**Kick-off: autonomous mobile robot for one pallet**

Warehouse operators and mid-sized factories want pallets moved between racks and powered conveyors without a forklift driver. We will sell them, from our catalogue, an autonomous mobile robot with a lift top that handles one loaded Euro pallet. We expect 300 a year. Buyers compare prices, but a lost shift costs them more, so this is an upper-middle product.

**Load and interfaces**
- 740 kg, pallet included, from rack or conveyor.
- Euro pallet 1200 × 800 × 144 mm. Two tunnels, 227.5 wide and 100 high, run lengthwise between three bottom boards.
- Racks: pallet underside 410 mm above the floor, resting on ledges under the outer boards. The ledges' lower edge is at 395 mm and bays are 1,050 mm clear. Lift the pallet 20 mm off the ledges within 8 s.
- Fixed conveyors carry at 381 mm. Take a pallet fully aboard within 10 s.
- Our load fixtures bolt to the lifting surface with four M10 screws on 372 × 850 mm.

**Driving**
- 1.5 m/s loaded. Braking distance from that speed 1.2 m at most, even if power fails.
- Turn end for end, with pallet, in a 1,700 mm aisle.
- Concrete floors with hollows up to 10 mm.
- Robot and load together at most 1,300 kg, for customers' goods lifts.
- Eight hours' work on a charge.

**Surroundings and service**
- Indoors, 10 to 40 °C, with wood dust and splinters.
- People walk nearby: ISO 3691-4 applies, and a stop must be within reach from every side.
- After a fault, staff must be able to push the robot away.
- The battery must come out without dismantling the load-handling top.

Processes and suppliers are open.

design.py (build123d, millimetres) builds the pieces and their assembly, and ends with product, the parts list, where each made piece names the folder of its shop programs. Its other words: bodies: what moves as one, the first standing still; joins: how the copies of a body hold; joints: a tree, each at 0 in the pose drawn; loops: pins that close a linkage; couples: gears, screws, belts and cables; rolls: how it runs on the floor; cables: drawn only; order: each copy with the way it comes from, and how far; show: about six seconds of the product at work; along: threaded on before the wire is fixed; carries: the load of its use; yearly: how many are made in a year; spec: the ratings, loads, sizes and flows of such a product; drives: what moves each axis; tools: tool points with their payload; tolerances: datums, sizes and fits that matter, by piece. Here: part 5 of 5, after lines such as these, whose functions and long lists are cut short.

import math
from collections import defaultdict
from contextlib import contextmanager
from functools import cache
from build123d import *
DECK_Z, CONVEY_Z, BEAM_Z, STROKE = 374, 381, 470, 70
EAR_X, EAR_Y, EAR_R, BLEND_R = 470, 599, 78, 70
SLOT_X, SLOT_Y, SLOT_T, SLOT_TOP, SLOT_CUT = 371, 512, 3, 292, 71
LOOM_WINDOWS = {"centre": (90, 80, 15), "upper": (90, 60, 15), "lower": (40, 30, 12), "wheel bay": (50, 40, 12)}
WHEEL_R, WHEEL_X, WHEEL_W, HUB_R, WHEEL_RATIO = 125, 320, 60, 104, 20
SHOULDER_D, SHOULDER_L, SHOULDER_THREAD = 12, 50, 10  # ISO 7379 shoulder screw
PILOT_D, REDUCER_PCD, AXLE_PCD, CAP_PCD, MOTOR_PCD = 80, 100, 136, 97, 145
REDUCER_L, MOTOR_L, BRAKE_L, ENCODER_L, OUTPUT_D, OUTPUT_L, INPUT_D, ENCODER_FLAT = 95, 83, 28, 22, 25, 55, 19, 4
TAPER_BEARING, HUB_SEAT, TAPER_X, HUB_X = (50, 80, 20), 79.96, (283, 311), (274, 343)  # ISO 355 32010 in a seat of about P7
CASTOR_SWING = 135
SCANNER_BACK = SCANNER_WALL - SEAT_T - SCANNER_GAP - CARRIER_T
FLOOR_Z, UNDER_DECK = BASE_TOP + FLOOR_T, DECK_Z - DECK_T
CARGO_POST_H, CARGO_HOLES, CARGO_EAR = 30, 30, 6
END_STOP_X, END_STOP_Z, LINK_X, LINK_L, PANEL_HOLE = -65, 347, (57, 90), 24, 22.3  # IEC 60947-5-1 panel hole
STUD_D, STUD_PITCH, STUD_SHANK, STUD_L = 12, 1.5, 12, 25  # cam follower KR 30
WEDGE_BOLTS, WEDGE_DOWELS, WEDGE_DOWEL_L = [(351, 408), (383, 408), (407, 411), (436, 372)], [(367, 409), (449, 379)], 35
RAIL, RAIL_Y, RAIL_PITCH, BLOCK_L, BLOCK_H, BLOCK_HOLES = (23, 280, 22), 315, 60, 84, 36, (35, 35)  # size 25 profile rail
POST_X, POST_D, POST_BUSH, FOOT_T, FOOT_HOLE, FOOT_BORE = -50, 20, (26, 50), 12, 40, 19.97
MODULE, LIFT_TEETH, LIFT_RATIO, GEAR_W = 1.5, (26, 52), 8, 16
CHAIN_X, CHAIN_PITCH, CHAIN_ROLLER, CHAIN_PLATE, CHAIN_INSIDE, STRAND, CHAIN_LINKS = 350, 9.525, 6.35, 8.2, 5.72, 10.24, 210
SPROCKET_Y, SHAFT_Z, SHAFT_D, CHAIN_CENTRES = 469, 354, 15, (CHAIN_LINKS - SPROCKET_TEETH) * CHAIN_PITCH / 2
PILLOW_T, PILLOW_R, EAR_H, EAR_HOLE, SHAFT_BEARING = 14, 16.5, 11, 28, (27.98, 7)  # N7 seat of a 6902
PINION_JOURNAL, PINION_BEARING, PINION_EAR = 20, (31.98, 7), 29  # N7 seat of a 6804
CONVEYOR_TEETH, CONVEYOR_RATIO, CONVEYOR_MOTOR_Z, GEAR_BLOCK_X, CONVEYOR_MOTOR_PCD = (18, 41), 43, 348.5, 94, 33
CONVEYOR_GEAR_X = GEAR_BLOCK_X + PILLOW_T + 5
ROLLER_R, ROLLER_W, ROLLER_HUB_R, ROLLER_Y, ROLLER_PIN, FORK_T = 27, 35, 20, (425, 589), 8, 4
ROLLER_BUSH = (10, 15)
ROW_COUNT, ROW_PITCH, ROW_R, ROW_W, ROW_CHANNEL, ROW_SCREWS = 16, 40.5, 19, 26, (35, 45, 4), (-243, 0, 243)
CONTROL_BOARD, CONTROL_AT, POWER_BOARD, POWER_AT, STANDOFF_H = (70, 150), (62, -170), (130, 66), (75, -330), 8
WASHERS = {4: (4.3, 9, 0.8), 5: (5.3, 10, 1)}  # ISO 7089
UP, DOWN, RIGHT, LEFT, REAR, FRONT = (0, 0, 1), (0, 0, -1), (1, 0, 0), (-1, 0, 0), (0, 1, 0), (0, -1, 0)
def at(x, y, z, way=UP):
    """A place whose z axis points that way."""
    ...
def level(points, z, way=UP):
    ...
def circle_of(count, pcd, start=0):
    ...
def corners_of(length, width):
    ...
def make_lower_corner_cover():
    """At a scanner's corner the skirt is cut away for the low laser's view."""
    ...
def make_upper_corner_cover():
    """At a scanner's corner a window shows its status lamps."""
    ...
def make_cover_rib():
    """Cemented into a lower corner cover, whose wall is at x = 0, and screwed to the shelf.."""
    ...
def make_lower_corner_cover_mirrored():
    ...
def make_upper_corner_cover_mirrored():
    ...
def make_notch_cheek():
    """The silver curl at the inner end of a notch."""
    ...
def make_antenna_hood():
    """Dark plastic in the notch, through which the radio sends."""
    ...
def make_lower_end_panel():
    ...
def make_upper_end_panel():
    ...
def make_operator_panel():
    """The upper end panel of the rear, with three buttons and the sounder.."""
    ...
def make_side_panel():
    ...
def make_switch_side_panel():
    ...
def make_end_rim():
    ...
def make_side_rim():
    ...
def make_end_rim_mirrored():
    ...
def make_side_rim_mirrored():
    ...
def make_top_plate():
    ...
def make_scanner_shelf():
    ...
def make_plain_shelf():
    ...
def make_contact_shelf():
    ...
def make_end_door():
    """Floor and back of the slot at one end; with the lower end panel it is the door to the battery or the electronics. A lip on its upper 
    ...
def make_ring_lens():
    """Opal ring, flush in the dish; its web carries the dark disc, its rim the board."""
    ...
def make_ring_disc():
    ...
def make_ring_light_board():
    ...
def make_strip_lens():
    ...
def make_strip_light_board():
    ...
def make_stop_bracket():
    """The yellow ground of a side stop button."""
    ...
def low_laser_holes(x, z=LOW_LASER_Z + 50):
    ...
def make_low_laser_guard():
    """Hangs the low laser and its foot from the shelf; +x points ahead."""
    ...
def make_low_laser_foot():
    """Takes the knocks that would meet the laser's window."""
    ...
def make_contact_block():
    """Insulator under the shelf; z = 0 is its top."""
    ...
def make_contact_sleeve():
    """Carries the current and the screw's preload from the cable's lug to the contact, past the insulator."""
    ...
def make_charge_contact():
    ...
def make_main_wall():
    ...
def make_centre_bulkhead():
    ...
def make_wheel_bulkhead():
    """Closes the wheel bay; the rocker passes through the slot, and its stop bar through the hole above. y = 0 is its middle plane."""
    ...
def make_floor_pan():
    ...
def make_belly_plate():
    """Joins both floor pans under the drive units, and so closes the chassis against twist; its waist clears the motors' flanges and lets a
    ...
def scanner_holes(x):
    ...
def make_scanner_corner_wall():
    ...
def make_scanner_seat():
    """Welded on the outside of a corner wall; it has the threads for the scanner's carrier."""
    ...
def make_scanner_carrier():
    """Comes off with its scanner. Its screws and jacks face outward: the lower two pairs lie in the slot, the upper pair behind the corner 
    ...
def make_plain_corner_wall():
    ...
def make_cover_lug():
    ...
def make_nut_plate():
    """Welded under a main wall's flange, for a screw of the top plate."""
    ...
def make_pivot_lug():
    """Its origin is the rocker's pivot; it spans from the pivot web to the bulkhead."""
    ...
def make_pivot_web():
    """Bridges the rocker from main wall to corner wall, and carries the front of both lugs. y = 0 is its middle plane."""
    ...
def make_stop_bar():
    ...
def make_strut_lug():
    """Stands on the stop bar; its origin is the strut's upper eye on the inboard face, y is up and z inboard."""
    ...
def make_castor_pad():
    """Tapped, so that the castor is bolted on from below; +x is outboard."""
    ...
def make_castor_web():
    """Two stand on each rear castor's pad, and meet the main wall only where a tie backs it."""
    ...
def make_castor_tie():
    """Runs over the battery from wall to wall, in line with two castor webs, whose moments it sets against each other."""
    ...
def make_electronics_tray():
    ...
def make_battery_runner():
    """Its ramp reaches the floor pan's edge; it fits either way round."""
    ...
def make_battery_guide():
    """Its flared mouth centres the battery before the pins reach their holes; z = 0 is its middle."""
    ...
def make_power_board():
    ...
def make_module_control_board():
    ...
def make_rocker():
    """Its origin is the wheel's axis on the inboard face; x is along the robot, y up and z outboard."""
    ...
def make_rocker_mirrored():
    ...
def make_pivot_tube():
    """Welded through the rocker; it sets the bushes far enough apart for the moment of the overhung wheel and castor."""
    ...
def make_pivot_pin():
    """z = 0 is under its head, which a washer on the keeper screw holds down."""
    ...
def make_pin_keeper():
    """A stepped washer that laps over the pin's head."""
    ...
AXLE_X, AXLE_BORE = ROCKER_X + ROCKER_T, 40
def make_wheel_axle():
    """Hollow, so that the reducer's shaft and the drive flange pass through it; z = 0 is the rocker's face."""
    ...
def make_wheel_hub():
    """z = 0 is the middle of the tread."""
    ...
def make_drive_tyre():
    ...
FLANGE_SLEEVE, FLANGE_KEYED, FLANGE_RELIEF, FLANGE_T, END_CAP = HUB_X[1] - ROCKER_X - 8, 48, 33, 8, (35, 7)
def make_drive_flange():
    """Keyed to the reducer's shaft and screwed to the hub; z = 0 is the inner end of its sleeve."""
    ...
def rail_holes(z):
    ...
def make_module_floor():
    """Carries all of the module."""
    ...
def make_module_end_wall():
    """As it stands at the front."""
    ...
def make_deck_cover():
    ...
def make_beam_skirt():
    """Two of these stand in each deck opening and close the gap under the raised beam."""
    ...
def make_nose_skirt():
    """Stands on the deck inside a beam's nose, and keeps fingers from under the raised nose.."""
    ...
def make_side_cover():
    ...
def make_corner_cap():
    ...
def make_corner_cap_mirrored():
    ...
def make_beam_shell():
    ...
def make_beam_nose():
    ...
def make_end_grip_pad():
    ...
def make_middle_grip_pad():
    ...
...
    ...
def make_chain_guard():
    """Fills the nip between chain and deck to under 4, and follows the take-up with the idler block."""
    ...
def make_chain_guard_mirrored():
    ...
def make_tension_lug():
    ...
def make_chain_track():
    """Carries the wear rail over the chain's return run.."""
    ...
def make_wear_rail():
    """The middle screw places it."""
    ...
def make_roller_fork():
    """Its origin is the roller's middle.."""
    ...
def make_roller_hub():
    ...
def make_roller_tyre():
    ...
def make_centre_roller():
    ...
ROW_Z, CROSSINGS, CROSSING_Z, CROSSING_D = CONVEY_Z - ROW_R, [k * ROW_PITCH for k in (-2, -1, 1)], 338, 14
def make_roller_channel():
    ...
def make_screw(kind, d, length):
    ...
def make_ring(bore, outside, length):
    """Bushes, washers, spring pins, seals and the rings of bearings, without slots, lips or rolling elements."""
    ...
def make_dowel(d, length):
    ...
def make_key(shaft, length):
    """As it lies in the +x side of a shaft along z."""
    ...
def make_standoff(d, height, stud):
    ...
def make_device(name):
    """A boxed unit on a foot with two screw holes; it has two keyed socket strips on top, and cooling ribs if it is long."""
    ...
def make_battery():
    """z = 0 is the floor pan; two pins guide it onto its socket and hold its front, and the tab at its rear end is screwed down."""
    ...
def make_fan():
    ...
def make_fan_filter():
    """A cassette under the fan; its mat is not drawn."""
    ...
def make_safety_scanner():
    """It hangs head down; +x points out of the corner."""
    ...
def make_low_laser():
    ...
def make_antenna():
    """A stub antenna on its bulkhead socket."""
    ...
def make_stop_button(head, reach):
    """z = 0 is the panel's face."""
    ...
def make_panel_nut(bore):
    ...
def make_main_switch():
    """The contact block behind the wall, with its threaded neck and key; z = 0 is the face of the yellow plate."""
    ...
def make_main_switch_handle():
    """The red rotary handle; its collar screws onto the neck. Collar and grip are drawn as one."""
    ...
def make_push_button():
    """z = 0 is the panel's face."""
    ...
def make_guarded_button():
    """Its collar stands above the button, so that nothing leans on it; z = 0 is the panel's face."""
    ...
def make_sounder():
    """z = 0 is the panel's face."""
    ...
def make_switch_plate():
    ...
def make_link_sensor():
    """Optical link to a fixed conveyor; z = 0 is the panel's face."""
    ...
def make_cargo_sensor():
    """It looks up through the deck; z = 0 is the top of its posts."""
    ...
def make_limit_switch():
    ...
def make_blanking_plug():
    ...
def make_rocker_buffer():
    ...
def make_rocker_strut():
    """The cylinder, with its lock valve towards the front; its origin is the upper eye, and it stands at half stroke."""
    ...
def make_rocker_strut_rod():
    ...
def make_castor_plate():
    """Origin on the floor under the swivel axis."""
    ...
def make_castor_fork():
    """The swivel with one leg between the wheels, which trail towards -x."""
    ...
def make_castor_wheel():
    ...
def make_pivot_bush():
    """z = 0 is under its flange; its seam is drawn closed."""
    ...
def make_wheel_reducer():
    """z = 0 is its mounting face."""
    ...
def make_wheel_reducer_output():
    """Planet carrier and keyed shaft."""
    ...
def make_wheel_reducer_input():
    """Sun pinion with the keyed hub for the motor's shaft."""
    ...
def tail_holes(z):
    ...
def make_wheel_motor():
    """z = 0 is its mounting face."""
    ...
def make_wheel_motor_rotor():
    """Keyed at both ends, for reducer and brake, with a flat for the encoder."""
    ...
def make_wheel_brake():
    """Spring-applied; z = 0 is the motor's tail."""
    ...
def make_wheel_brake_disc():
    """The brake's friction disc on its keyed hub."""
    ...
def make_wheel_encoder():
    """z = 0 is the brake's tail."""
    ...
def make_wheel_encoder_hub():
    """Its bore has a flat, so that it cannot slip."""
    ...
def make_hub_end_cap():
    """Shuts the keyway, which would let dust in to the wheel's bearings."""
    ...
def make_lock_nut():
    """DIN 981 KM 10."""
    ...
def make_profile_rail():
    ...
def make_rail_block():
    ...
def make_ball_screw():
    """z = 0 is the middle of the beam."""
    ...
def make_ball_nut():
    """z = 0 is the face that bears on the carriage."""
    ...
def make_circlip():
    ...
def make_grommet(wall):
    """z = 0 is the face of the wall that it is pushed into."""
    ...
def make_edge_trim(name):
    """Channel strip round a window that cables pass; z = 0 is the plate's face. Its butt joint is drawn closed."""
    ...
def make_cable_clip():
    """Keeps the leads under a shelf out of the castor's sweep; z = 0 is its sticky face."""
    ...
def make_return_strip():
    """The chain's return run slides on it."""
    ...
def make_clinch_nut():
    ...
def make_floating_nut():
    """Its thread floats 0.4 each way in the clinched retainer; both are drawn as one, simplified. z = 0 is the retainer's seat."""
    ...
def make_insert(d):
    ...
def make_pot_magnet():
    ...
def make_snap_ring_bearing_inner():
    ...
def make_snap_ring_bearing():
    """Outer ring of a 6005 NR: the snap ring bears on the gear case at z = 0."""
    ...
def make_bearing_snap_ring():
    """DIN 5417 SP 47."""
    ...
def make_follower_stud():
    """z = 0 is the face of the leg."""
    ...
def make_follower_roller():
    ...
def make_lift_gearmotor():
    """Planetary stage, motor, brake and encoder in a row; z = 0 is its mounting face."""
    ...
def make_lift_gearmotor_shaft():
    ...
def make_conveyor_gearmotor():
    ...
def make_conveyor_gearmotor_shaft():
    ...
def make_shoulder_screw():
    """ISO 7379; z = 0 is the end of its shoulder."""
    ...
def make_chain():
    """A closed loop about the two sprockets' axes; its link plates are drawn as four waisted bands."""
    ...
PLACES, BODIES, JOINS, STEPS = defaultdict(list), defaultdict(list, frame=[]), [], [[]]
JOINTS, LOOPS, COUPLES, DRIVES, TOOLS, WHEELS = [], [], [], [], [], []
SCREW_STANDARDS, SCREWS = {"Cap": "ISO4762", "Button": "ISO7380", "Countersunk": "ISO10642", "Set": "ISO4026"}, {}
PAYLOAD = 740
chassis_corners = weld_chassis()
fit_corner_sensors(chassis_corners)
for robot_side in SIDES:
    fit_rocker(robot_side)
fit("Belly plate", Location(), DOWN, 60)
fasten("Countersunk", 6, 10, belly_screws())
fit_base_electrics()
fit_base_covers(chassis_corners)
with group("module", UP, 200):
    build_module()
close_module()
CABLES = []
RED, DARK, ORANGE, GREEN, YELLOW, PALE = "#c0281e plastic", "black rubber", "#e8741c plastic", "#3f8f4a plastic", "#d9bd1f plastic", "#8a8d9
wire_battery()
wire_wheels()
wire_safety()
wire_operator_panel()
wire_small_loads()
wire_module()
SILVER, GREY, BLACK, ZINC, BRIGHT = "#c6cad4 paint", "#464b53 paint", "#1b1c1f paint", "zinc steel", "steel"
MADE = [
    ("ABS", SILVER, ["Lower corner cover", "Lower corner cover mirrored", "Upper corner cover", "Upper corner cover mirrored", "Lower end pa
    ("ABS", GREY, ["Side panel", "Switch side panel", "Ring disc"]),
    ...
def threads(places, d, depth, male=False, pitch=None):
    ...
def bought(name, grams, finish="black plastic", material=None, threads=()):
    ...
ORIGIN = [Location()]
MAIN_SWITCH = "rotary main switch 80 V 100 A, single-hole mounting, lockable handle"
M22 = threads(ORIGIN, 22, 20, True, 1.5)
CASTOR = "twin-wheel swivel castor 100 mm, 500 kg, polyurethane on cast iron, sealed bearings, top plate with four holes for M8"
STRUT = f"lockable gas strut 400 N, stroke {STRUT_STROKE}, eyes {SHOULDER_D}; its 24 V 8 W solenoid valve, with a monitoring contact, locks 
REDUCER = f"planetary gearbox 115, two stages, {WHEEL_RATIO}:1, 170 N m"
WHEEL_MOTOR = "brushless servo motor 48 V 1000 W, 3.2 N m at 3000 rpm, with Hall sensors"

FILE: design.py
LIFT_MOTOR = f"brushless geared servo motor 48 V 200 W, {LIFT_RATIO}:1, 4.5 N m at its output, with multi-turn absolute encoder and a brake that holds 8 N m there"
CONVEYOR_MOTOR = f"brushless geared servo motor 48 V 250 W, {CONVEYOR_RATIO}:1, 12.5 N m at its output, with Hall encoder and a brake that holds 18 N m there"
BRAKE, ENCODER = "spring-applied servo brake 24 V 18 W, 4 N m, with keyed hub", "two-channel safety encoder, hollow shaft 10 with a flat"
TAPER, SNAP_RING, FOLLOWER, GUIDE = "taper roller bearing 32010, 50x80x20", "ball bearing 6005-2RS N, 25x47x12, grooved for a snap ring", "needle cam follower KR 30, stud M12x1.5, thread lock", "profile rail guide size 25, two low blocks, rail tapped from below"
BOUGHT = {
    "Castor plate": bought(CASTOR, 850, ZINC, "steel"), "Castor fork": bought(CASTOR, 1100, ZINC, "steel"), "Castor wheel": bought(CASTOR, 1100, "#2b2d33 plastic"),
    "Rocker strut": bought(STRUT, 700, BLACK, "steel"), "Rocker strut rod": bought(STRUT, 170, BRIGHT, "steel"),
    "Wheel reducer": bought(REDUCER, 5600, "blackened steel", "steel", threads(level(circle_of(4, REDUCER_PCD, 45), 0), 8, 17) + threads(level(circle_of(4, MOTOR_PCD, 45), -REDUCER_L, DOWN), 6, 15)),
    "Wheel reducer output": bought(REDUCER, 1900, BRIGHT, "steel"), "Wheel reducer input": bought(REDUCER, 400, BRIGHT, "steel"),
    "Wheel motor": bought(WHEEL_MOTOR, 3400, BLACK, "aluminium", threads(tail_holes(-MOTOR_L), 5, 10)), "Wheel motor rotor": bought(WHEEL_MOTOR, 1400, BRIGHT, "steel"),
    "Wheel brake": bought(BRAKE, 850, ZINC, "steel", threads(level([(24, 0), (-24, 0)], -BRAKE_L, DOWN), 3, 8)), "Wheel brake disc": bought(BRAKE, 150, BRIGHT, "steel"),
    "Wheel encoder": bought(ENCODER, 80), "Wheel encoder hub": bought(ENCODER, 10, BRIGHT, "steel"),
    "Pivot bush": bought("flanged PTFE-lined steel bush ISO 3547 25x28x21.5, maintenance-free", 23, "bronze", "steel"),
    "Taper bearing inner ring": bought(TAPER, 230, BRIGHT, "steel"), "Taper bearing outer ring": bought(TAPER, 140, BRIGHT, "steel"),
    "Bearing spacer": bought("ground spacer ring 50x56x8, chosen for the bearings' preload", 31, BRIGHT, "steel"),
    "Lip seal": bought("radial lip seal 60x80x8", 25, "black rubber", "rubber NBR"),
    "Lock nut": bought("self-locking shaft nut KM 10, M50x1.5", 140, "blackened steel", "steel", threads([at(0, 0, 11)], 50, 11, pitch=1.5)),
    "Rocker buffer": bought("rubber buffer 25x20 with M6 stud", 22, "black rubber", "rubber NR", threads(ORIGIN, 6, 8, True)),
    "Battery": bought("LiFePO4 battery 51.2 V 50 Ah with BMS, thermistor and fuse", 29000, "#33373d paint"),
    "Battery socket": bought("blind-mate battery socket 120 A, keyed", 150, "#b3261e plastic"),
    "Minus busbar": bought("insulated busbar 150 A with six studs", 130),
    "Module socket": bought("module socket 48 V 30 A with 24 V, safety and CAN pins, keyed", 120),
    "Navigation computer": bought("navigation computer 24 V 45 W", 1700, "aluminium"),
    "Safety controller": bought("safety controller 24 V 6 W, with two safe encoder inputs that it passes on, and delayed safe outputs", 450, "#e8c517 plastic"),
    "DC converter": bought("DC converter 48 V to 24 V, 300 W", 650, "aluminium"),
    "Radio and network switch": bought("Wi-Fi client with five-port Ethernet switch 24 V 6 W", 250, "#4f5a66 paint"),
    "Fuse block": bought("fuse block 70 V with three fuses, 100 A, 20 A and 10 A", 140), "Gyro": bought("gyro module with CAN, 24 V", 30),
    "Safety contactor": bought("DC contactor 80 V 100 A, 24 V coil, mirror contact", 350),
    "Wheel servo drive": bought("servo drive 48 V 30 A, 70 A peak, with 24 V logic supply, STO and brake output", 700, "aluminium"),
    "Module servo drive": bought("servo drive 48 V 8 A, 16 A peak, with 24 V logic supply, STO and brake output", 250, "aluminium"),
    "Safety relay": bought("two-channel safety relay 24 V", 180, "#e8c517 plastic"),
    "Precharge unit": bought("precharge relay 80 V, 24 V coil, with a resistor of 22 ohm 25 W and a monitoring contact", 110, "aluminium"),
    "Brake relay": bought("two-channel safety relay 24 V 6 A, two force-guided make paths and a feedback contact", 90, "#e8c517 plastic"),
    "Power latch": bought("latching power switch 48 V 10 A with on and off inputs, shut-down handshake and low-voltage cut-off, under 1 mA when off", 80),
    "Fan": bought("fan 80 mm 24 V 2 W", 90), "Fan filter": bought("dust filter cassette 80 mm with a washable mat", 20),
    "Pot magnet": bought("neodymium pot magnet 20x15, 100 N", 30, ZINC, "steel"),
    "Safety scanner": bought("safety laser scanner 270 degrees, 24 V 6 W", 900, "#0d0e10 plastic", threads=threads(scanner_holes(-SCANNER_BACK), 5, 10)),
    "Low laser": bought("obstacle laser 24 V 4 W", 130, "#0d0e10 plastic", threads=threads(low_laser_holes(-25), 4, 8)),
    "Antenna": bought("Wi-Fi stub antenna, M12 bulkhead", 20, threads=threads(ORIGIN, 12, 10, True, 1)),
    "Antenna nut": bought("panel nut M12x1", 4, ZINC, threads=threads([at(0, 0, 5)], 12, 5, pitch=1)),
    "Panel nut": bought("panel nut M22x1.5", 5, threads=threads([at(0, 0, 5)], 22, 5, pitch=1.5)),
    "Side stop button": bought("emergency stop button 40 mm, two NC contacts", 60, "#d8352a plastic", threads=M22),
    "End stop button": bought("emergency stop button 32 mm, two NC contacts", 50, "#d8352a plastic", threads=M22),
    "Stop collar": bought("yellow stop button collar 60 mm", 5, "#f0d020 plastic"),
    "Main switch": bought(MAIN_SWITCH, 250, threads=threads([at(0, 0, 8)], 22, 8, True, 1.5)),
    "Main switch handle": bought(MAIN_SWITCH, 50, "#d8352a plastic", threads=threads([at(0, 0, 9)], 22, 9, pitch=1.5)),
    "Reset button": bought("reset push button 22 mm, one NO contact", 35, "#2a5caa plastic", threads=M22),
    "On button": bought("push button 22 mm, two NO contacts, springs back", 40, GREEN, threads=M22),
    "Off button": bought("push button 22 mm, one NO contact, springs back", 35, threads=M22),
    "Brake release button": bought("guarded push button 22 mm, one NO and one NC contact, springs back", 40, ORANGE, threads=M22),
    "Sounder": bought("panel sounder 22 mm, 24 V, 90 dB", 35, threads=M22),
    "Hub end cap": bought(f"sealing end cap {END_CAP[0]}x{END_CAP[1]}, rubber on steel", 10, "black rubber", "rubber NBR"),
    "Return strip": bought("self-adhesive polyethylene wear tape 32x0.8, cut to length", 20, "#e8e8e4 plastic"),
    **{f"Edge trim {name}": {**bought("push-on edge trim for 5 mm plate, cut to length", 10, "black rubber", "rubber EPDM"), "flexible": True} for name in LOOM_WINDOWS},
    "Clinch nut M4": {"bought": "CLINCH M4"}, **{f"Washer M{d}": {"bought": f"ISO7089 M{d}"} for d in WASHERS},
    "Cable clip": bought("self-adhesive nylon cable clip, 24x10", 3),
    "Pinion bearing inner ring": {"bought": "BEARING 6804"}, "Pinion bearing outer ring": {"bought": "BEARING 6804"},
    "Link sensor": bought("optical transfer link sensor M22, 24 V", 45, "#2e3138 plastic", threads=M22),
    "Cargo sensor": bought("flat laser cargo sensor, 300 mm with background suppression, side lead, 24 V", 25, "#2e3138 plastic"),
    "Sensor post": bought("hexagon standoff M3x30, male and female", 6, "brass", "brass", threads(ORIGIN, 3, 5, True) + threads([at(0, 0, CARGO_POST_H)], 3, 10)),
    "Limit switch": bought("inductive limit switch 24 V, 4 mm sensing range", 20, "#2a5caa plastic"),
    "Blanking plug": bought("blanking screw plug M10", 2, "#141416 plastic", threads=threads(ORIGIN, 10, 15, True)),
    "Deck post": bought("hexagon standoff M4x45, male and female", 18, ZINC, "steel", threads(ORIGIN, 4, 5, True) + threads([at(0, 0, UNDER_DECK - FLOOR_Z)], 4, 10)),
    "Board standoff": bought("hexagon standoff M3x8, male and female", 2, "brass", "brass", threads(ORIGIN, 3, 4, True) + threads([at(0, 0, STANDOFF_H)], 3, 6)),
    **{f"Insert M{d}": {"bought": f"INSERT M{d}x8"} for d in (4, 5)},
    "Floating nut M6": bought("floating self-clinching nut M6", 3, ZINC, "steel", threads([at(0, 0, 5.3)], 6, 6.7)),
    "Lift gearmotor": bought(LIFT_MOTOR, 2200, BLACK, "aluminium"), "Lift gearmotor shaft": bought(LIFT_MOTOR, 60, BRIGHT, "steel"),
    "Conveyor gearmotor": bought(CONVEYOR_MOTOR, 1500, BLACK, "steel", threads(level(circle_of(4, CONVEYOR_MOTOR_PCD, 45), 0, DOWN), 4, 9)),
    "Conveyor gearmotor shaft": bought(CONVEYOR_MOTOR, 50, BRIGHT, "steel"),
    "Spindle bearing inner ring": bought(SNAP_RING, 30, BRIGHT, "steel"), "Spindle bearing outer ring": bought(SNAP_RING, 55, BRIGHT, "steel"),
    "Shaft bearing inner ring": {"bought": "BEARING 6902"}, "Shaft bearing outer ring": {"bought": "BEARING 6902"},
    "Circlip 25": {**bought("circlip DIN 471 25x1.2", 2, "blackened steel", "spring steel"), "flexible": True},
    "Shaft collar": bought("steel spacer collar 15x19x5", 4, BRIGHT, "steel"), "Stop pin": bought("spring pin ISO 8752 3x20", 1, "blackened steel", "spring steel"),
    "Bearing snap ring": {**bought("snap ring DIN 5417 SP 47", 5, "blackened steel", "spring steel"), "flexible": True},

    **{name: bought(f"rubber grommet, bore 10, for a hole of {CROSSING_D} in a wall of {wall}", 2, "black rubber", "rubber EPDM") for name, wall in (("Grommet", ROW_CHANNEL[2]), ("Scanner grommet", SLOT_T))},
    "Profile rail": bought(GUIDE, 890, BRIGHT, "steel", threads(rail_holes(0), 6, 12)), "Rail block": bought(GUIDE, 430, BRIGHT, "steel", threads(level(corners_of(*BLOCK_HOLES), BLOCK_H), 6, 8)),
    **{f"Ball {part} {hand}": bought(f"ball screw 20x5 {hand} with flange nut", grams, BRIGHT, "steel") for hand in ("right-hand", "left-hand") for part, grams in (("screw", 580), ("nut", 350))},
    "Follower stud": bought(FOLLOWER, 45, BRIGHT, "steel", threads([at(0, 0, -STUD_SHANK)], STUD_D, STUD_L - STUD_SHANK, True, STUD_PITCH)), "Follower roller": bought(FOLLOWER, 45, BRIGHT, "steel"),
    "Post bush": bought("sintered bronze bush 20x26x50", 75, "bronze", "sintered bronze"),
    "Idler bush": bought("sintered bronze bush 12x15, cut to 36", 16, "bronze", "sintered bronze"),
    "Roller bush": bought("polymer sleeve bush 8x10x15, bore E10 when pressed in, 80 MPa", 1, "#55585e plastic"),
    "Shoulder screw": bought(f"shoulder screw ISO 7379 {SHOULDER_D}x{SHOULDER_L}, M{SHOULDER_THREAD}, thread lock", 60, "blackened steel", "steel", threads(ORIGIN, SHOULDER_THREAD, 16, True)),
    "Chain": bought(f"triplex roller chain ISO 606 06B-3, {CHAIN_LINKS} links", 2400, "#8c8579 paint", "steel"),
    "Cross pin": bought("spring pin ISO 8752 5x24", 2, "blackened steel", "spring steel"), "Roller pin": {"bought": "ISO2338 8x45"}, "Centre pin": {"bought": "ISO2338 8x35"},
    "Wedge dowel": {"bought": f"ISO2338 {ROLLER_PIN}x{WEDGE_DOWEL_L}"},
    **{f"Key {size}": bought(f"parallel key DIN 6885 A {size}", grams, BRIGHT, "steel") for size, grams in (("4x4x22", 3), ("5x5x25", 5), ("5x5x28", 5), ("6x6x20", 5), ("8x7x25", 10), ("8x7x40", 17))},
    **{name: {"bought": standard} for name, standard in SCREWS.items()},
}
PIECES = {name: {"folder": name.lower().replace(" ", "_"), "material": material, "finish": finish} for material, finish, names in MADE for name in names} | BOUGHT
for bright_screw in ("Countersunk screw M5x12", "Countersunk screw M6x16, thread lock"):
    PIECES[bright_screw]["finish"] = ZINC
PIECES["Wheel axle"]["threads"] = threads([at(0, 0, HUB_X[1] - AXLE_X - 1)], 50, 13, True, 1.5)

if __name__ == "__main__":
    assembly = Compound(children=[
        *[place * make_main_wall() for place in PLACES["Main wall"]],  # Main wall
        *[place * make_floor_pan() for place in PLACES["Floor pan"]],  # Floor pan
        *[place * make_centre_bulkhead() for place in PLACES["Centre bulkhead"]],  # Centre bulkhead
        *[place * make_wheel_bulkhead() for place in PLACES["Wheel bulkhead"]],  # Wheel bulkhead
        *[place * make_scanner_corner_wall() for place in PLACES["Scanner corner wall"]],  # Scanner corner wall
        *[place * make_cover_lug() for place in PLACES["Cover lug"]],  # Cover lug
        *[place * make_nut_plate() for place in PLACES["Nut plate"]],  # Nut plate
        *[place * make_plain_corner_wall() for place in PLACES["Plain corner wall"]],  # Plain corner wall
        *[place * make_stop_bar() for place in PLACES["Stop bar"]],  # Stop bar
        *[place * make_pivot_web() for place in PLACES["Pivot web"]],  # Pivot web
        *[place * make_pivot_lug() for place in PLACES["Pivot lug"]],  # Pivot lug
        *[place * make_castor_web() for place in PLACES["Castor web"]],  # Castor web
        *[place * make_castor_pad() for place in PLACES["Castor pad"]],  # Castor pad
        *[place * make_castor_tie() for place in PLACES["Castor tie"]],  # Castor tie
        *[place * make_strut_lug() for place in PLACES["Strut lug"]],  # Strut lug
        *[place * make_scanner_seat() for place in PLACES["Scanner seat"]],  # Scanner seat
        *[place * make_scanner_carrier() for place in PLACES["Scanner carrier"]],  # Scanner carrier
        *[place * make_belly_plate() for place in PLACES["Belly plate"]],  # Belly plate
        *[place * make_edge_trim("centre") for place in PLACES["Edge trim centre"]],  # Edge trim centre
        *[place * make_edge_trim("wheel bay") for place in PLACES["Edge trim wheel bay"]],  # Edge trim wheel bay
        *[place * make_edge_trim("upper") for place in PLACES["Edge trim upper"]],  # Edge trim upper
        *[place * make_edge_trim("lower") for place in PLACES["Edge trim lower"]],  # Edge trim lower
        *[place * make_antenna_hood() for place in PLACES["Antenna hood"]],  # Antenna hood
        *[place * make_insert(4) for place in PLACES["Insert M4"]],  # Insert M4
        *[place * make_safety_scanner() for place in PLACES["Safety scanner"]],  # Safety scanner
        *[place * make_stop_bracket() for place in PLACES["Stop bracket"]],  # Stop bracket
        *[place * make_antenna() for place in PLACES["Antenna"]],  # Antenna
        *[place * make_panel_nut(12) for place in PLACES["Antenna nut"]],  # Antenna nut
        *[place * make_switch_plate() for place in PLACES["Switch plate"]],  # Switch plate
        *[place * make_main_switch() for place in PLACES["Main switch"]],  # Main switch
        *[place * make_main_switch_handle() for place in PLACES["Main switch handle"]],  # Main switch handle
        *[place * make_rocker() for place in PLACES["Rocker"]],  # Rocker
        *[place * make_pivot_tube() for place in PLACES["Pivot tube"]],  # Pivot tube
        *[place * make_pivot_bush() for place in PLACES["Pivot bush"]],  # Pivot bush
        *[place * make_wheel_reducer() for place in PLACES["Wheel reducer"]],  # Wheel reducer
        *[place * make_wheel_reducer_output() for place in PLACES["Wheel reducer output"]],  # Wheel reducer output
        *[place * make_wheel_reducer_input() for place in PLACES["Wheel reducer input"]],  # Wheel reducer input
        *[place * make_key(OUTPUT_D, 40) for place in PLACES["Key 8x7x40"]],  # Key 8x7x40
        *[place * make_wheel_axle() for place in PLACES["Wheel axle"]],  # Wheel axle
        *[place * make_wheel_hub() for place in PLACES["Wheel hub"]],  # Wheel hub
        *[place * make_drive_tyre() for place in PLACES["Drive tyre"]],  # Drive tyre
        *[place * make_ring(TAPER_BEARING[0], 64, TAPER_BEARING[2]) for place in PLACES["Taper bearing inner ring"]],  # Taper bearing inner ring
        *[place * make_ring(64.06, *TAPER_BEARING[1:]) for place in PLACES["Taper bearing outer ring"]],  # Taper bearing outer ring
        *[place * make_ring(60, TAPER_BEARING[1], 8) for place in PLACES["Lip seal"]],  # Lip seal
        *[place * make_ring(TAPER_BEARING[0] + 0.1, 56, TAPER_X[1] - TAPER_X[0] - TAPER_BEARING[2]) for place in PLACES["Bearing spacer"]],  # Bearing spacer
        *[place * make_lock_nut() for place in PLACES["Lock nut"]],  # Lock nut
        *[place * make_drive_flange() for place in PLACES["Drive flange"]],  # Drive flange
        *[place * make_hub_end_cap() for place in PLACES["Hub end cap"]],  # Hub end cap
        *[place * make_wheel_motor() for place in PLACES["Wheel motor"]],  # Wheel motor
        *[place * make_wheel_motor_rotor() for place in PLACES["Wheel motor rotor"]],  # Wheel motor rotor
        *[place * make_key(INPUT_D, 20) for place in PLACES["Key 6x6x20"]],  # Key 6x6x20
        *[place * make_wheel_brake() for place in PLACES["Wheel brake"]],  # Wheel brake
        *[place * make_wheel_brake_disc() for place in PLACES["Wheel brake disc"]],  # Wheel brake disc
        *[place * make_wheel_encoder() for place in PLACES["Wheel encoder"]],  # Wheel encoder
        *[place * make_wheel_encoder_hub() for place in PLACES["Wheel encoder hub"]],  # Wheel encoder hub
        *[place * make_rocker_buffer() for place in PLACES["Rocker buffer"]],  # Rocker buffer
        *[place * make_rocker_strut() for place in PLACES["Rocker strut"]],  # Rocker strut
        *[place * make_rocker_strut_rod() for place in PLACES["Rocker strut rod"]],  # Rocker strut rod
        *[place * make_castor_plate() for place in PLACES["Castor plate"]],  # Castor plate
        *[place * make_castor_fork() for place in PLACES["Castor fork"]],  # Castor fork
        *[place * make_castor_wheel() for place in PLACES["Castor wheel"]],  # Castor wheel
        *[place * make_pivot_pin() for place in PLACES["Pivot pin"]],  # Pivot pin
        *[place * make_pin_keeper() for place in PLACES["Pin keeper"]],  # Pin keeper
        *[place * make_rocker_mirrored() for place in PLACES["Rocker mirrored"]],  # Rocker mirrored
        *[place * make_stop_button(40, 38) for place in PLACES["Side stop button"]],  # Side stop button
        *[place * make_panel_nut(22) for place in PLACES["Panel nut"]],  # Panel nut
        *[place * make_device("Wheel servo drive") for place in PLACES["Wheel servo drive"]],  # Wheel servo drive
        *[place * make_fan() for place in PLACES["Fan"]],  # Fan
        *[place * make_fan_filter() for place in PLACES["Fan filter"]],  # Fan filter
        *[place * make_device("Brake relay") for place in PLACES["Brake relay"]],  # Brake relay
        *[place * make_device("Precharge unit") for place in PLACES["Precharge unit"]],  # Precharge unit
        *[place * make_device("Power latch") for place in PLACES["Power latch"]],  # Power latch
        *[place * make_device("Battery socket") for place in PLACES["Battery socket"]],  # Battery socket
        *[place * make_device("Minus busbar") for place in PLACES["Minus busbar"]],  # Minus busbar
        *[place * make_electronics_tray() for place in PLACES["Electronics tray"]],  # Electronics tray
        *[place * make_device("Navigation computer") for place in PLACES["Navigation computer"]],  # Navigation computer
        *[place * make_ring(*WASHERS[4]) for place in PLACES["Washer M4"]],  # Washer M4
        *[place * make_device("Safety controller") for place in PLACES["Safety controller"]],  # Safety controller
        *[place * make_device("DC converter") for place in PLACES["DC converter"]],  # DC converter
        *[place * make_device("Radio and network switch") for place in PLACES["Radio and network switch"]],  # Radio and network switch
        *[place * make_device("Safety contactor") for place in PLACES["Safety contactor"]],  # Safety contactor
        *[place * make_device("Fuse block") for place in PLACES["Fuse block"]],  # Fuse block
        *[place * make_device("Gyro") for place in PLACES["Gyro"]],  # Gyro
        *[place * make_standoff(3, STANDOFF_H, 4) for place in PLACES["Board standoff"]],  # Board standoff
        *[place * make_power_board() for place in PLACES["Power board"]],  # Power board
        *[place * make_battery_runner() for place in PLACES["Battery runner"]],  # Battery runner
        *[place * make_battery_guide() for place in PLACES["Battery guide"]],  # Battery guide
        *[place * make_battery() for place in PLACES["Battery"]],  # Battery
        *[place * make_top_plate() for place in PLACES["Top plate"]],  # Top plate
        *[place * make_device("Module socket") for place in PLACES["Module socket"]],  # Module socket
        *[place * make_end_rim() for place in PLACES["End rim"]],  # End rim
        *[place * make_side_rim() for place in PLACES["Side rim"]],  # Side rim
        *[place * make_upper_corner_cover() for place in PLACES["Upper corner cover"]],  # Upper corner cover
        *[place * make_notch_cheek() for place in PLACES["Notch cheek"]],  # Notch cheek
        *[place * make_end_rim_mirrored() for place in PLACES["End rim mirrored"]],  # End rim mirrored
        *[place * make_side_rim_mirrored() for place in PLACES["Side rim mirrored"]],  # Side rim mirrored
        *[place * make_upper_corner_cover_mirrored() for place in PLACES["Upper corner cover mirrored"]],  # Upper corner cover mirrored
        *[place * make_upper_end_panel() for place in PLACES["Upper end panel"]],  # Upper end panel
        *[place * make_operator_panel() for place in PLACES["Operator panel"]],  # Operator panel
        *[place * make_push_button() for place in PLACES["On button"]],  # On button
        *[place * make_push_button() for place in PLACES["Off button"]],  # Off button
        *[place * make_guarded_button() for place in PLACES["Brake release button"]],  # Brake release button
        *[place * make_sounder() for place in PLACES["Sounder"]],  # Sounder
        *[place * make_switch_side_panel() for place in PLACES["Switch side panel"]],  # Switch side panel
        *[place * make_ring_lens() for place in PLACES["Ring lens"]],  # Ring lens
        *[place * make_ring_light_board() for place in PLACES["Ring light board"]],  # Ring light board
        *[place * make_ring_disc() for place in PLACES["Ring disc"]],  # Ring disc
        *[place * make_pot_magnet() for place in PLACES["Pot magnet"]],  # Pot magnet
        *[place * make_side_panel() for place in PLACES["Side panel"]],  # Side panel
        *[place * make_lower_corner_cover() for place in PLACES["Lower corner cover"]],  # Lower corner cover
        *[place * make_cover_rib() for place in PLACES["Cover rib"]],  # Cover rib
        *[place * make_insert(5) for place in PLACES["Insert M5"]],  # Insert M5
        *[place * make_scanner_shelf() for place in PLACES["Scanner shelf"]],  # Scanner shelf
        *[place * make_cable_clip() for place in PLACES["Cable clip"]],  # Cable clip
        *[place * make_low_laser_guard() for place in PLACES["Low laser guard"]],  # Low laser guard
        *[place * make_low_laser() for place in PLACES["Low laser"]],  # Low laser
        *[place * make_low_laser_foot() for place in PLACES["Low laser foot"]],  # Low laser foot
        *[place * make_lower_corner_cover_mirrored() for place in PLACES["Lower corner cover mirrored"]],  # Lower corner cover mirrored
        *[place * make_contact_shelf() for place in PLACES["Contact shelf"]],  # Contact shelf
        *[place * make_contact_block() for place in PLACES["Contact block"]],  # Contact block
        *[place * make_charge_contact() for place in PLACES["Charge contact"]],  # Charge contact
        *[place * make_contact_sleeve() for place in PLACES["Contact sleeve"]],  # Contact sleeve
        *[place * make_plain_shelf() for place in PLACES["Plain shelf"]],  # Plain shelf
        *[place * make_lower_end_panel() for place in PLACES["Lower end panel"]],  # Lower end panel
        *[place * make_strip_lens() for place in PLACES["Strip lens"]],  # Strip lens
        *[place * make_strip_light_board() for place in PLACES["Strip light board"]],  # Strip light board
        *[place * make_end_door() for place in PLACES["End door"]],  # End door
        *[place * make_module_floor() for place in PLACES["Module floor"]],  # Module floor
        *[place * make_roller_fork() for place in PLACES["Roller fork"]],  # Roller fork
        *[place * make_tension_lug() for place in PLACES["Tension lug"]],  # Tension lug
        *[place * make_module_end_wall() for place in PLACES["Module end wall"]],  # Module end wall
        *[place * make_clinch_nut() for place in PLACES["Clinch nut M4"]],  # Clinch nut M4
        *[place * make_roller_hub() for place in PLACES["Roller hub"]],  # Roller hub
        *[place * make_roller_tyre() for place in PLACES["Roller tyre"]],  # Roller tyre
        *[place * make_ring(ROLLER_PIN + 0.05, *ROLLER_BUSH) for place in PLACES["Roller bush"]],  # Roller bush
        *[place * make_dowel(ROLLER_PIN, 45) for place in PLACES["Roller pin"]],  # Roller pin
        *[place * make_roller_channel() for place in PLACES["Roller channel"]],  # Roller channel
        *[place * make_grommet(ROW_CHANNEL[2]) for place in PLACES["Grommet"]],  # Grommet
        *[place * make_grommet(SLOT_T) for place in PLACES["Scanner grommet"]],  # Scanner grommet
        *[place * make_ring(*WASHERS[5]) for place in PLACES["Washer M5"]],  # Washer M5
        *[place * make_centre_roller() for place in PLACES["Centre roller"]],  # Centre roller
        *[place * make_dowel(ROLLER_PIN, ROW_CHANNEL[0]) for place in PLACES["Centre pin"]],  # Centre pin
        *[place * make_ring(PANEL_HOLE, 60, 1.5) for place in PLACES["Stop collar"]],  # Stop collar
        *[place * make_stop_button(32, 31.5) for place in PLACES["End stop button"]],  # End stop button
        *[place * make_link_sensor() for place in PLACES["Link sensor"]],  # Link sensor
        *[place * make_push_button() for place in PLACES["Reset button"]],  # Reset button
        *[place * make_cross_shaft() for place in PLACES["Cross shaft"]],  # Cross shaft
        *[place * make_ring(1.8, 3, 20) for place in PLACES["Stop pin"]],  # Stop pin
        *[place * make_key(15, 25) for place in PLACES["Key 5x5x25"]],  # Key 5x5x25
        *[place * make_conveyor_gear() for place in PLACES["Conveyor gear"]],  # Conveyor gear
        *[place * make_ring(SHAFT_D + 0.1, 19, CONVEYOR_GEAR_X - GEAR_BLOCK_X - PILLOW_T) for place in PLACES["Shaft collar"]],  # Shaft collar
        *[place * make_conveyor_gear_block() for place in PLACES["Conveyor gear block"]],  # Conveyor gear block
        *[place * make_ring(SHAFT_D, 19.2, 7) for place in PLACES["Shaft bearing inner ring"]],  # Shaft bearing inner ring
        *[place * make_ring(19.26, 28, 7) for place in PLACES["Shaft bearing outer ring"]],  # Shaft bearing outer ring
        *[place * make_conveyor_gearmotor() for place in PLACES["Conveyor gearmotor"]],  # Conveyor gearmotor
        *[place * make_conveyor_gearmotor_shaft() for place in PLACES["Conveyor gearmotor shaft"]],  # Conveyor gearmotor shaft
        *[place * make_conveyor_pinion() for place in PLACES["Conveyor pinion"]],  # Conveyor pinion
        *[place * make_pinion_block() for place in PLACES["Pinion block"]],  # Pinion block
        *[place * make_ring(PINION_JOURNAL, 23.8, 7) for place in PLACES["Pinion bearing inner ring"]],  # Pinion bearing inner ring
        *[place * make_ring(23.86, 32, 7) for place in PLACES["Pinion bearing outer ring"]],  # Pinion bearing outer ring
        *[place * make_pillow_block() for place in PLACES["Pillow block"]],  # Pillow block
        *[place * make_key(15, 28) for place in PLACES["Key 5x5x28"]],  # Key 5x5x28
        *[place * make_drive_sprocket() for place in PLACES["Drive sprocket"]],  # Drive sprocket
        *[place * make_return_strip() for place in PLACES["Return strip"]],  # Return strip
        *[place * make_chain_track() for place in PLACES["Chain track"]],  # Chain track
        *[place * make_wear_rail() for place in PLACES["Wear rail"]],  # Wear rail
        *[place * make_idler_block() for place in PLACES["Idler block"]],  # Idler block
        *[place * make_chain_guard() for place in PLACES["Chain guard"]],  # Chain guard
        *[place * make_chain_guard_mirrored() for place in PLACES["Chain guard mirrored"]],  # Chain guard mirrored
        *[place * make_idler_sprocket() for place in PLACES["Idler sprocket"]],  # Idler sprocket
        *[place * make_ring(12, SHAFT_D, 36) for place in PLACES["Idler bush"]],  # Idler bush
        *[place * make_shoulder_screw() for place in PLACES["Shoulder screw"]],  # Shoulder screw
        *[place * make_chain() for place in PLACES["Chain"]],  # Chain
        *[place * make_lift_gear_case() for place in PLACES["Lift gear case"]],  # Lift gear case
        *[place * make_lift_gear() for place in PLACES["Lift gear"]],  # Lift gear
        *[place * make_lift_spindle() for place in PLACES["Lift spindle"]],  # Lift spindle
        *[place * make_key(25, 25) for place in PLACES["Key 8x7x25"]],  # Key 8x7x25
        *[place * make_snap_ring_bearing_inner() for place in PLACES["Spindle bearing inner ring"]],  # Spindle bearing inner ring
        *[place * make_snap_ring_bearing() for place in PLACES["Spindle bearing outer ring"]],  # Spindle bearing outer ring
        *[place * make_bearing_snap_ring() for place in PLACES["Bearing snap ring"]],  # Bearing snap ring
        *[place * make_circlip() for place in PLACES["Circlip 25"]],  # Circlip 25
        *[place * make_lift_gearmotor() for place in PLACES["Lift gearmotor"]],  # Lift gearmotor
        *[place * make_lift_gearmotor_shaft() for place in PLACES["Lift gearmotor shaft"]],  # Lift gearmotor shaft
        *[place * make_key(12, 22) for place in PLACES["Key 4x4x22"]],  # Key 4x4x22
        *[place * make_lift_pinion() for place in PLACES["Lift pinion"]],  # Lift pinion
        *[place * make_profile_rail() for place in PLACES["Profile rail"]],  # Profile rail
        *[place * make_rail_block() for place in PLACES["Rail block"]],  # Rail block
        *[place * make_ball_screw() for place in PLACES["Ball screw right-hand"]],  # Ball screw right-hand
        *[place * make_ball_nut() for place in PLACES["Ball nut right-hand"]],  # Ball nut right-hand
        *[place * make_lift_carriage() for place in PLACES["Lift carriage"]],  # Lift carriage
        *[place * make_ring(3, 5, 24) for place in PLACES["Cross pin"]],  # Cross pin
        *[place * make_lift_wedge() for place in PLACES["Lift wedge"]],  # Lift wedge
        *[place * make_dowel(ROLLER_PIN, WEDGE_DOWEL_L) for place in PLACES["Wedge dowel"]],  # Wedge dowel
        *[place * make_post_foot() for place in PLACES["Post foot"]],  # Post foot
        *[place * make_guide_post() for place in PLACES["Guide post"]],  # Guide post
        *[place * make_head_leg() for place in PLACES["Head leg"]],  # Head leg
        *[place * make_ring(POST_D + 0.04, *POST_BUSH) for place in PLACES["Post bush"]],  # Post bush
        *[place * make_follower_stud() for place in PLACES["Follower stud"]],  # Follower stud
        *[place * make_follower_roller() for place in PLACES["Follower roller"]],  # Follower roller
        *[place * make_head_plate() for place in PLACES["Head plate"]],  # Head plate
        *[place * make_floating_nut() for place in PLACES["Floating nut M6"]],  # Floating nut M6
        *[place * make_ball_screw() for place in PLACES["Ball screw left-hand"]],  # Ball screw left-hand
        *[place * make_ball_nut() for place in PLACES["Ball nut left-hand"]],  # Ball nut left-hand
        *[place * make_head_plate_mirrored() for place in PLACES["Head plate mirrored"]],  # Head plate mirrored
        *[place * make_limit_switch() for place in PLACES["Limit switch"]],  # Limit switch
        *[place * make_device("Module servo drive") for place in PLACES["Module servo drive"]],  # Module servo drive
        *[place * make_device("Safety relay") for place in PLACES["Safety relay"]],  # Safety relay
        *[place * make_module_control_board() for place in PLACES["Module control board"]],  # Module control board
        *[place * make_cargo_sensor() for place in PLACES["Cargo sensor"]],  # Cargo sensor
        *[place * make_standoff(3, CARGO_POST_H, 5) for place in PLACES["Sensor post"]],  # Sensor post
        *[place * make_standoff(4, UNDER_DECK - FLOOR_Z, 5) for place in PLACES["Deck post"]],  # Deck post
        *[place * make_side_cover() for place in PLACES["Side cover"]],  # Side cover
        *[place * make_corner_cap() for place in PLACES["Corner cap"]],  # Corner cap
        *[place * make_corner_cap_mirrored() for place in PLACES["Corner cap mirrored"]],  # Corner cap mirrored
        *[place * make_deck_cover() for place in PLACES["Deck cover"]],  # Deck cover
        *[place * make_beam_skirt() for place in PLACES["Beam skirt"]],  # Beam skirt
        *[place * make_nose_skirt() for place in PLACES["Nose skirt"]],  # Nose skirt
        *[place * make_beam_shell() for place in PLACES["Beam shell"]],  # Beam shell
        *[place * make_beam_nose() for place in PLACES["Beam nose"]],  # Beam nose
        *[place * make_end_grip_pad() for place in PLACES["End grip pad"]],  # End grip pad
        *[place * make_middle_grip_pad() for place in PLACES["Middle grip pad"]],  # Middle grip pad
        *[place * make_blanking_plug() for place in PLACES["Blanking plug"]],  # Blanking plug
        *[place * make_screw("Button", 5, 10) for place in PLACES["Button screw M5x10"]],  # Button screw M5x10
        *[place * make_screw("Button", 5, 12) for place in PLACES["Button screw M5x12"]],  # Button screw M5x12
        *[place * make_screw("Button", 5, 25) for place in PLACES["Button screw M5x25"]],  # Button screw M5x25
        *[place * make_screw("Cap", 3, 6) for place in PLACES["Cap screw M3x6, thread lock"]],  # Cap screw M3x6, thread lock
        *[place * make_screw("Cap", 3, 8) for place in PLACES["Cap screw M3x8, thread lock"]],  # Cap screw M3x8, thread lock
        *[place * make_screw("Cap", 3, 12) for place in PLACES["Cap screw M3x12, thread lock"]],  # Cap screw M3x12, thread lock
        *[place * make_screw("Cap", 3, 25) for place in PLACES["Cap screw M3x25, thread lock"]],  # Cap screw M3x25, thread lock
        *[place * make_screw("Cap", 4, 8) for place in PLACES["Cap screw M4x8, thread lock"]],  # Cap screw M4x8, thread lock
        *[place * make_screw("Cap", 4, 10) for place in PLACES["Cap screw M4x10"]],  # Cap screw M4x10
        *[place * make_screw("Cap", 4, 12) for place in PLACES["Cap screw M4x12, thread lock"]],  # Cap screw M4x12, thread lock
        *[place * make_screw("Cap", 4, 20) for place in PLACES["Cap screw M4x20, thread lock"]],  # Cap screw M4x20, thread lock
        *[place * make_screw("Cap", 4, 25) for place in PLACES["Cap screw M4x25, thread lock"]],  # Cap screw M4x25, thread lock
        *[place * make_screw("Cap", 4, 30) for place in PLACES["Cap screw M4x30"]],  # Cap screw M4x30
        *[place * make_screw("Cap", 4, 40) for place in PLACES["Cap screw M4x40, thread lock"]],  # Cap screw M4x40, thread lock
        *[place * make_screw("Cap", 5, 10) for place in PLACES["Cap screw M5x10, thread lock"]],  # Cap screw M5x10, thread lock
        *[place * make_screw("Cap", 5, 12) for place in PLACES["Cap screw M5x12, thread lock"]],  # Cap screw M5x12, thread lock
        *[place * make_screw("Cap", 5, 16) for place in PLACES["Cap screw M5x16, thread lock"]],  # Cap screw M5x16, thread lock
        *[place * make_screw("Cap", 5, 20) for place in PLACES["Cap screw M5x20, thread lock"]],  # Cap screw M5x20, thread lock
        *[place * make_screw("Cap", 5, 30) for place in PLACES["Cap screw M5x30, thread lock"]],  # Cap screw M5x30, thread lock
        *[place * make_screw("Cap", 5, 35) for place in PLACES["Cap screw M5x35, thread lock"]],  # Cap screw M5x35, thread lock
        *[place * make_screw("Cap", 6, 16) for place in PLACES["Cap screw M6x16, thread lock"]],  # Cap screw M6x16, thread lock
        *[place * make_screw("Cap", 6, 20) for place in PLACES["Cap screw M6x20, thread lock"]],  # Cap screw M6x20, thread lock
        *[place * make_screw("Cap", 6, 60) for place in PLACES["Cap screw M6x60, thread lock"]],  # Cap screw M6x60, thread lock
        *[place * make_screw("Cap", 8, 16) for place in PLACES["Cap screw M8x16, thread lock"]],  # Cap screw M8x16, thread lock
        *[place * make_screw("Cap", 8, 30) for place in PLACES["Cap screw M8x30, thread lock"]],  # Cap screw M8x30, thread lock
        *[place * make_screw("Countersunk", 4, 8) for place in PLACES["Countersunk screw M4x8"]],  # Countersunk screw M4x8
        *[place * make_screw("Countersunk", 4, 10) for place in PLACES["Countersunk screw M4x10"]],  # Countersunk screw M4x10
        *[place * make_screw("Countersunk", 5, 12) for place in PLACES["Countersunk screw M5x12"]],  # Countersunk screw M5x12
        *[place * make_screw("Countersunk", 5, 20) for place in PLACES["Countersunk screw M5x20"]],  # Countersunk screw M5x20
        *[place * make_screw("Countersunk", 6, 10) for place in PLACES["Countersunk screw M6x10, thread lock"]],  # Countersunk screw M6x10, thread lock
        *[place * make_screw("Countersunk", 6, 16) for place in PLACES["Countersunk screw M6x16, thread lock"]],  # Countersunk screw M6x16, thread lock
        *[place * make_screw("Countersunk", 6, 25) for place in PLACES["Countersunk screw M6x25, thread lock"]],  # Countersunk screw M6x25, thread lock
        *[place * make_screw("Countersunk", 8, 20) for place in PLACES["Countersunk screw M8x20, thread lock"]],  # Countersunk screw M8x20, thread lock
        *[place * make_screw("Countersunk", 8, 25) for place in PLACES["Countersunk screw M8x25, thread lock"]],  # Countersunk screw M8x25, thread lock
        *[place * make_screw("Set", 3, 5) for place in PLACES["Set screw M3x5, thread lock"]],  # Set screw M3x5, thread lock
        *[place * make_screw("Set", 4, 4) for place in PLACES["Set screw M4x4, thread lock"]],  # Set screw M4x4, thread lock
        *[place * make_screw("Set", 4, 5) for place in PLACES["Set screw M4x5, thread lock"]],  # Set screw M4x5, thread lock
        *[place * make_screw("Set", 5, 5) for place in PLACES["Set screw M5x5, thread lock"]],  # Set screw M5x5, thread lock
        *[place * make_screw("Set", 5, 8) for place in PLACES["Set screw M5x8, thread lock"]],  # Set screw M5x8, thread lock
        *[place * make_screw("Tapping", 2.9, 9.5) for place in PLACES["Tapping screw 2.9x9.5"]],  # Tapping screw 2.9x9.5
    ])

product = {
    "name": "Autonomous mobile pallet robot with lift beams and chain conveyor",
    "yearly": 300,
    "pieces": PIECES,
    "bodies": dict(BODIES),
    "joins": JOINS,
    "joints": JOINTS,
    "loops": LOOPS,
    "couples": COUPLES,
    "drives": DRIVES,
    "tools": TOOLS,
    "rolls": {"along": list(FRONT), "wheels": WHEELS},

    # Rails
    #   48 V: battery 51.2 V 50 Ah, 100 A fuse, main switch, minus on the busbar; 8 mm leads. The charge contacts reach a pin of the battery that its BMS switches.
    #   48 V drives: after the two safety contactors in series, 46 A, 120 A peak for the wheels (8 mm leads), and 16 A for the module (20 A fuse, 6 mm leads, module socket, then 2.5 mm2 leads).
    #   Precharge: the unit lies across the second contactor, which closes 1 s after the first, when 22 ohm have charged the drives (2.3 A at most).
    #   Power latch: between the 10 A fuse and the DC converter. The on button sets it. The off button, or a battery down to a tenth, has it shut the computer down and then open:
    #   all 24 V and with it both contactors drop, and the battery gives under 1 mA. The last tenth is kept for releasing the brakes; charging needs no 24 V.
    #   24 V: DC converter 300 W (10 A fuse at 48 V), 12.5 A, to the power board, which fuses computer (4 A), safety controller (5 A), drives (4 A), module (3 A), radio (1 A) and both low lasers (1 A).
    #   The converter's lead ends in a latching Mega-Fit plug, 23 A; the branches have JST plugs, so that inlet and outlets can't be swapped.
    #   The logic, encoders and brakes of all five drives run on this 24 V, so that a stop loses neither odometry nor the beams' heights.
    #   3.3 V: regulator on the module control board, 0.5 A.
    # Motors, each with its brake and encoder
    #   Wheel motors, 23 A, 60 A peak: one wheel servo drive each; orange power, black brake (24 V 0.75 A) and green encoder cable, with a bow for the rocker. CAN comes from the computer.
    #   The wheel encoders go to the safety controller, which watches speed and direction, switches the scanners' fields by them, and passes the signals on to the drives.
    #   Each wheel drive's brake output passes both channels of the brake relay, which only the safety controller closes and whose feedback contact it reads; nothing else feeds a brake.
    #   The brake release button is a two-channel input of the controller. Pressed at standstill with no stop button down, it has relay and drives lift the brakes while STO stays on, up to 0.3 m/s.
    #   A button that is down at power-up or while driving, or whose channels disagree, is a stop.
    #   Strut valves, 24 V 0.33 A each: outputs of the safety controller, which reads their contacts; yellow cables. They lock at standstill, and the chains run only when both are locked, the wheels only when both are free.
    #   Lift gearmotors, 5 A, and conveyor gearmotor, 6 A: one module servo drive each; an orange hybrid cable carries power, brake and encoder. CAN and 24 V run through the module socket and the control board to all three.
    # Sensors
    #   Safety scanners: safety controller, yellow cables. Low lasers, front and rear: power board and computer. Gyro and battery BMS: computer's CAN. Antennas: radio.
    #   Cargo sensors, link sensors and lift limit switches: inputs of the module control board, grey cables.
    # Stop circuit
    #   Four side buttons: safety controller. Two end buttons: the module's safety relay, and through the module socket the safety controller, all on yellow two-channel cables.
    #   A button or a scanner starts a stop of category 1: the wheel drives brake at 1.6 m/s2, which the tyres' grip bears, and the controller watches the ramp by the encoders.
    #   At standstill, after 1.3 s at most, or at once if the ramp is left, it drops the wheel drives' STO, both contactors and the brake relay. The module's relay drops the STO of its drives at once.
    #   After a stop button only a hand resets them: the on button's second contact is wired to the controller, the module's reset button to the relay. The controller sounds the sounder before each start.
    # Fans and lights: MOSFET outputs of the power board, 0.5 A fuses, black cables; the computer switches each light's blue, and the red of all four. The fans blow filtered air into the electronics bay.
    "cables": CABLES,
    "order": STEPS[0],
    # The payload on the beams; on the conveyor the same load lies on the chains and the centre rollers.
    "carries": [{"on": ["Beam shell-1", "Beam shell-2"], "newtons": round(PAYLOAD * 9.81)}],
    "show": [
        {"move": {"right lift": STROKE, "left lift": STROKE}, "seconds": 1.5},
        {"move": {"front left castor swivel": -CASTOR_SWING}, "seconds": 0.5},
        {"move": {"roll": 600}, "seconds": 2},
        {"move": {"right lift": 0, "left lift": 0}, "seconds": 1.5},
        {"move": {"conveyor": 720}, "seconds": 1.5, "steady": True},
    ],
    "tolerances": {
        "together": [["Lift wedge", "Lift carriage"]],  # their dowel holes are reamed as a pair
        "Wheel hub": {"features": [{"at": [0, HUB_SEAT / 2, x + TAPER_BEARING[2] / 2 - WHEEL_X], "size": "JS7", "ra": 1.6} for x in TAPER_X]},
        "Pinion block": {"features": [{"at": [0, CONVEYOR_MOTOR_Z - SHAFT_Z + PINION_BEARING[0] / 2, PILLOW_T - 3], "size": "JS7", "ra": 1.6}]},
        **{name: {"features": [{"at": [0, SHAFT_BEARING[0] / 2, PILLOW_T - 3], "size": "JS7", "ra": 1.6}]} for name in ("Pillow block", "Conveyor gear block")},
    },
    "spec": {"size": [2 * EAR_X, 1266, BEAM_Z], "grams": 380000, "volts": 51.2, "watts": 230, "run_hours": 8},  # the mass is an estimate: base 220 kg, module 160 kg
}
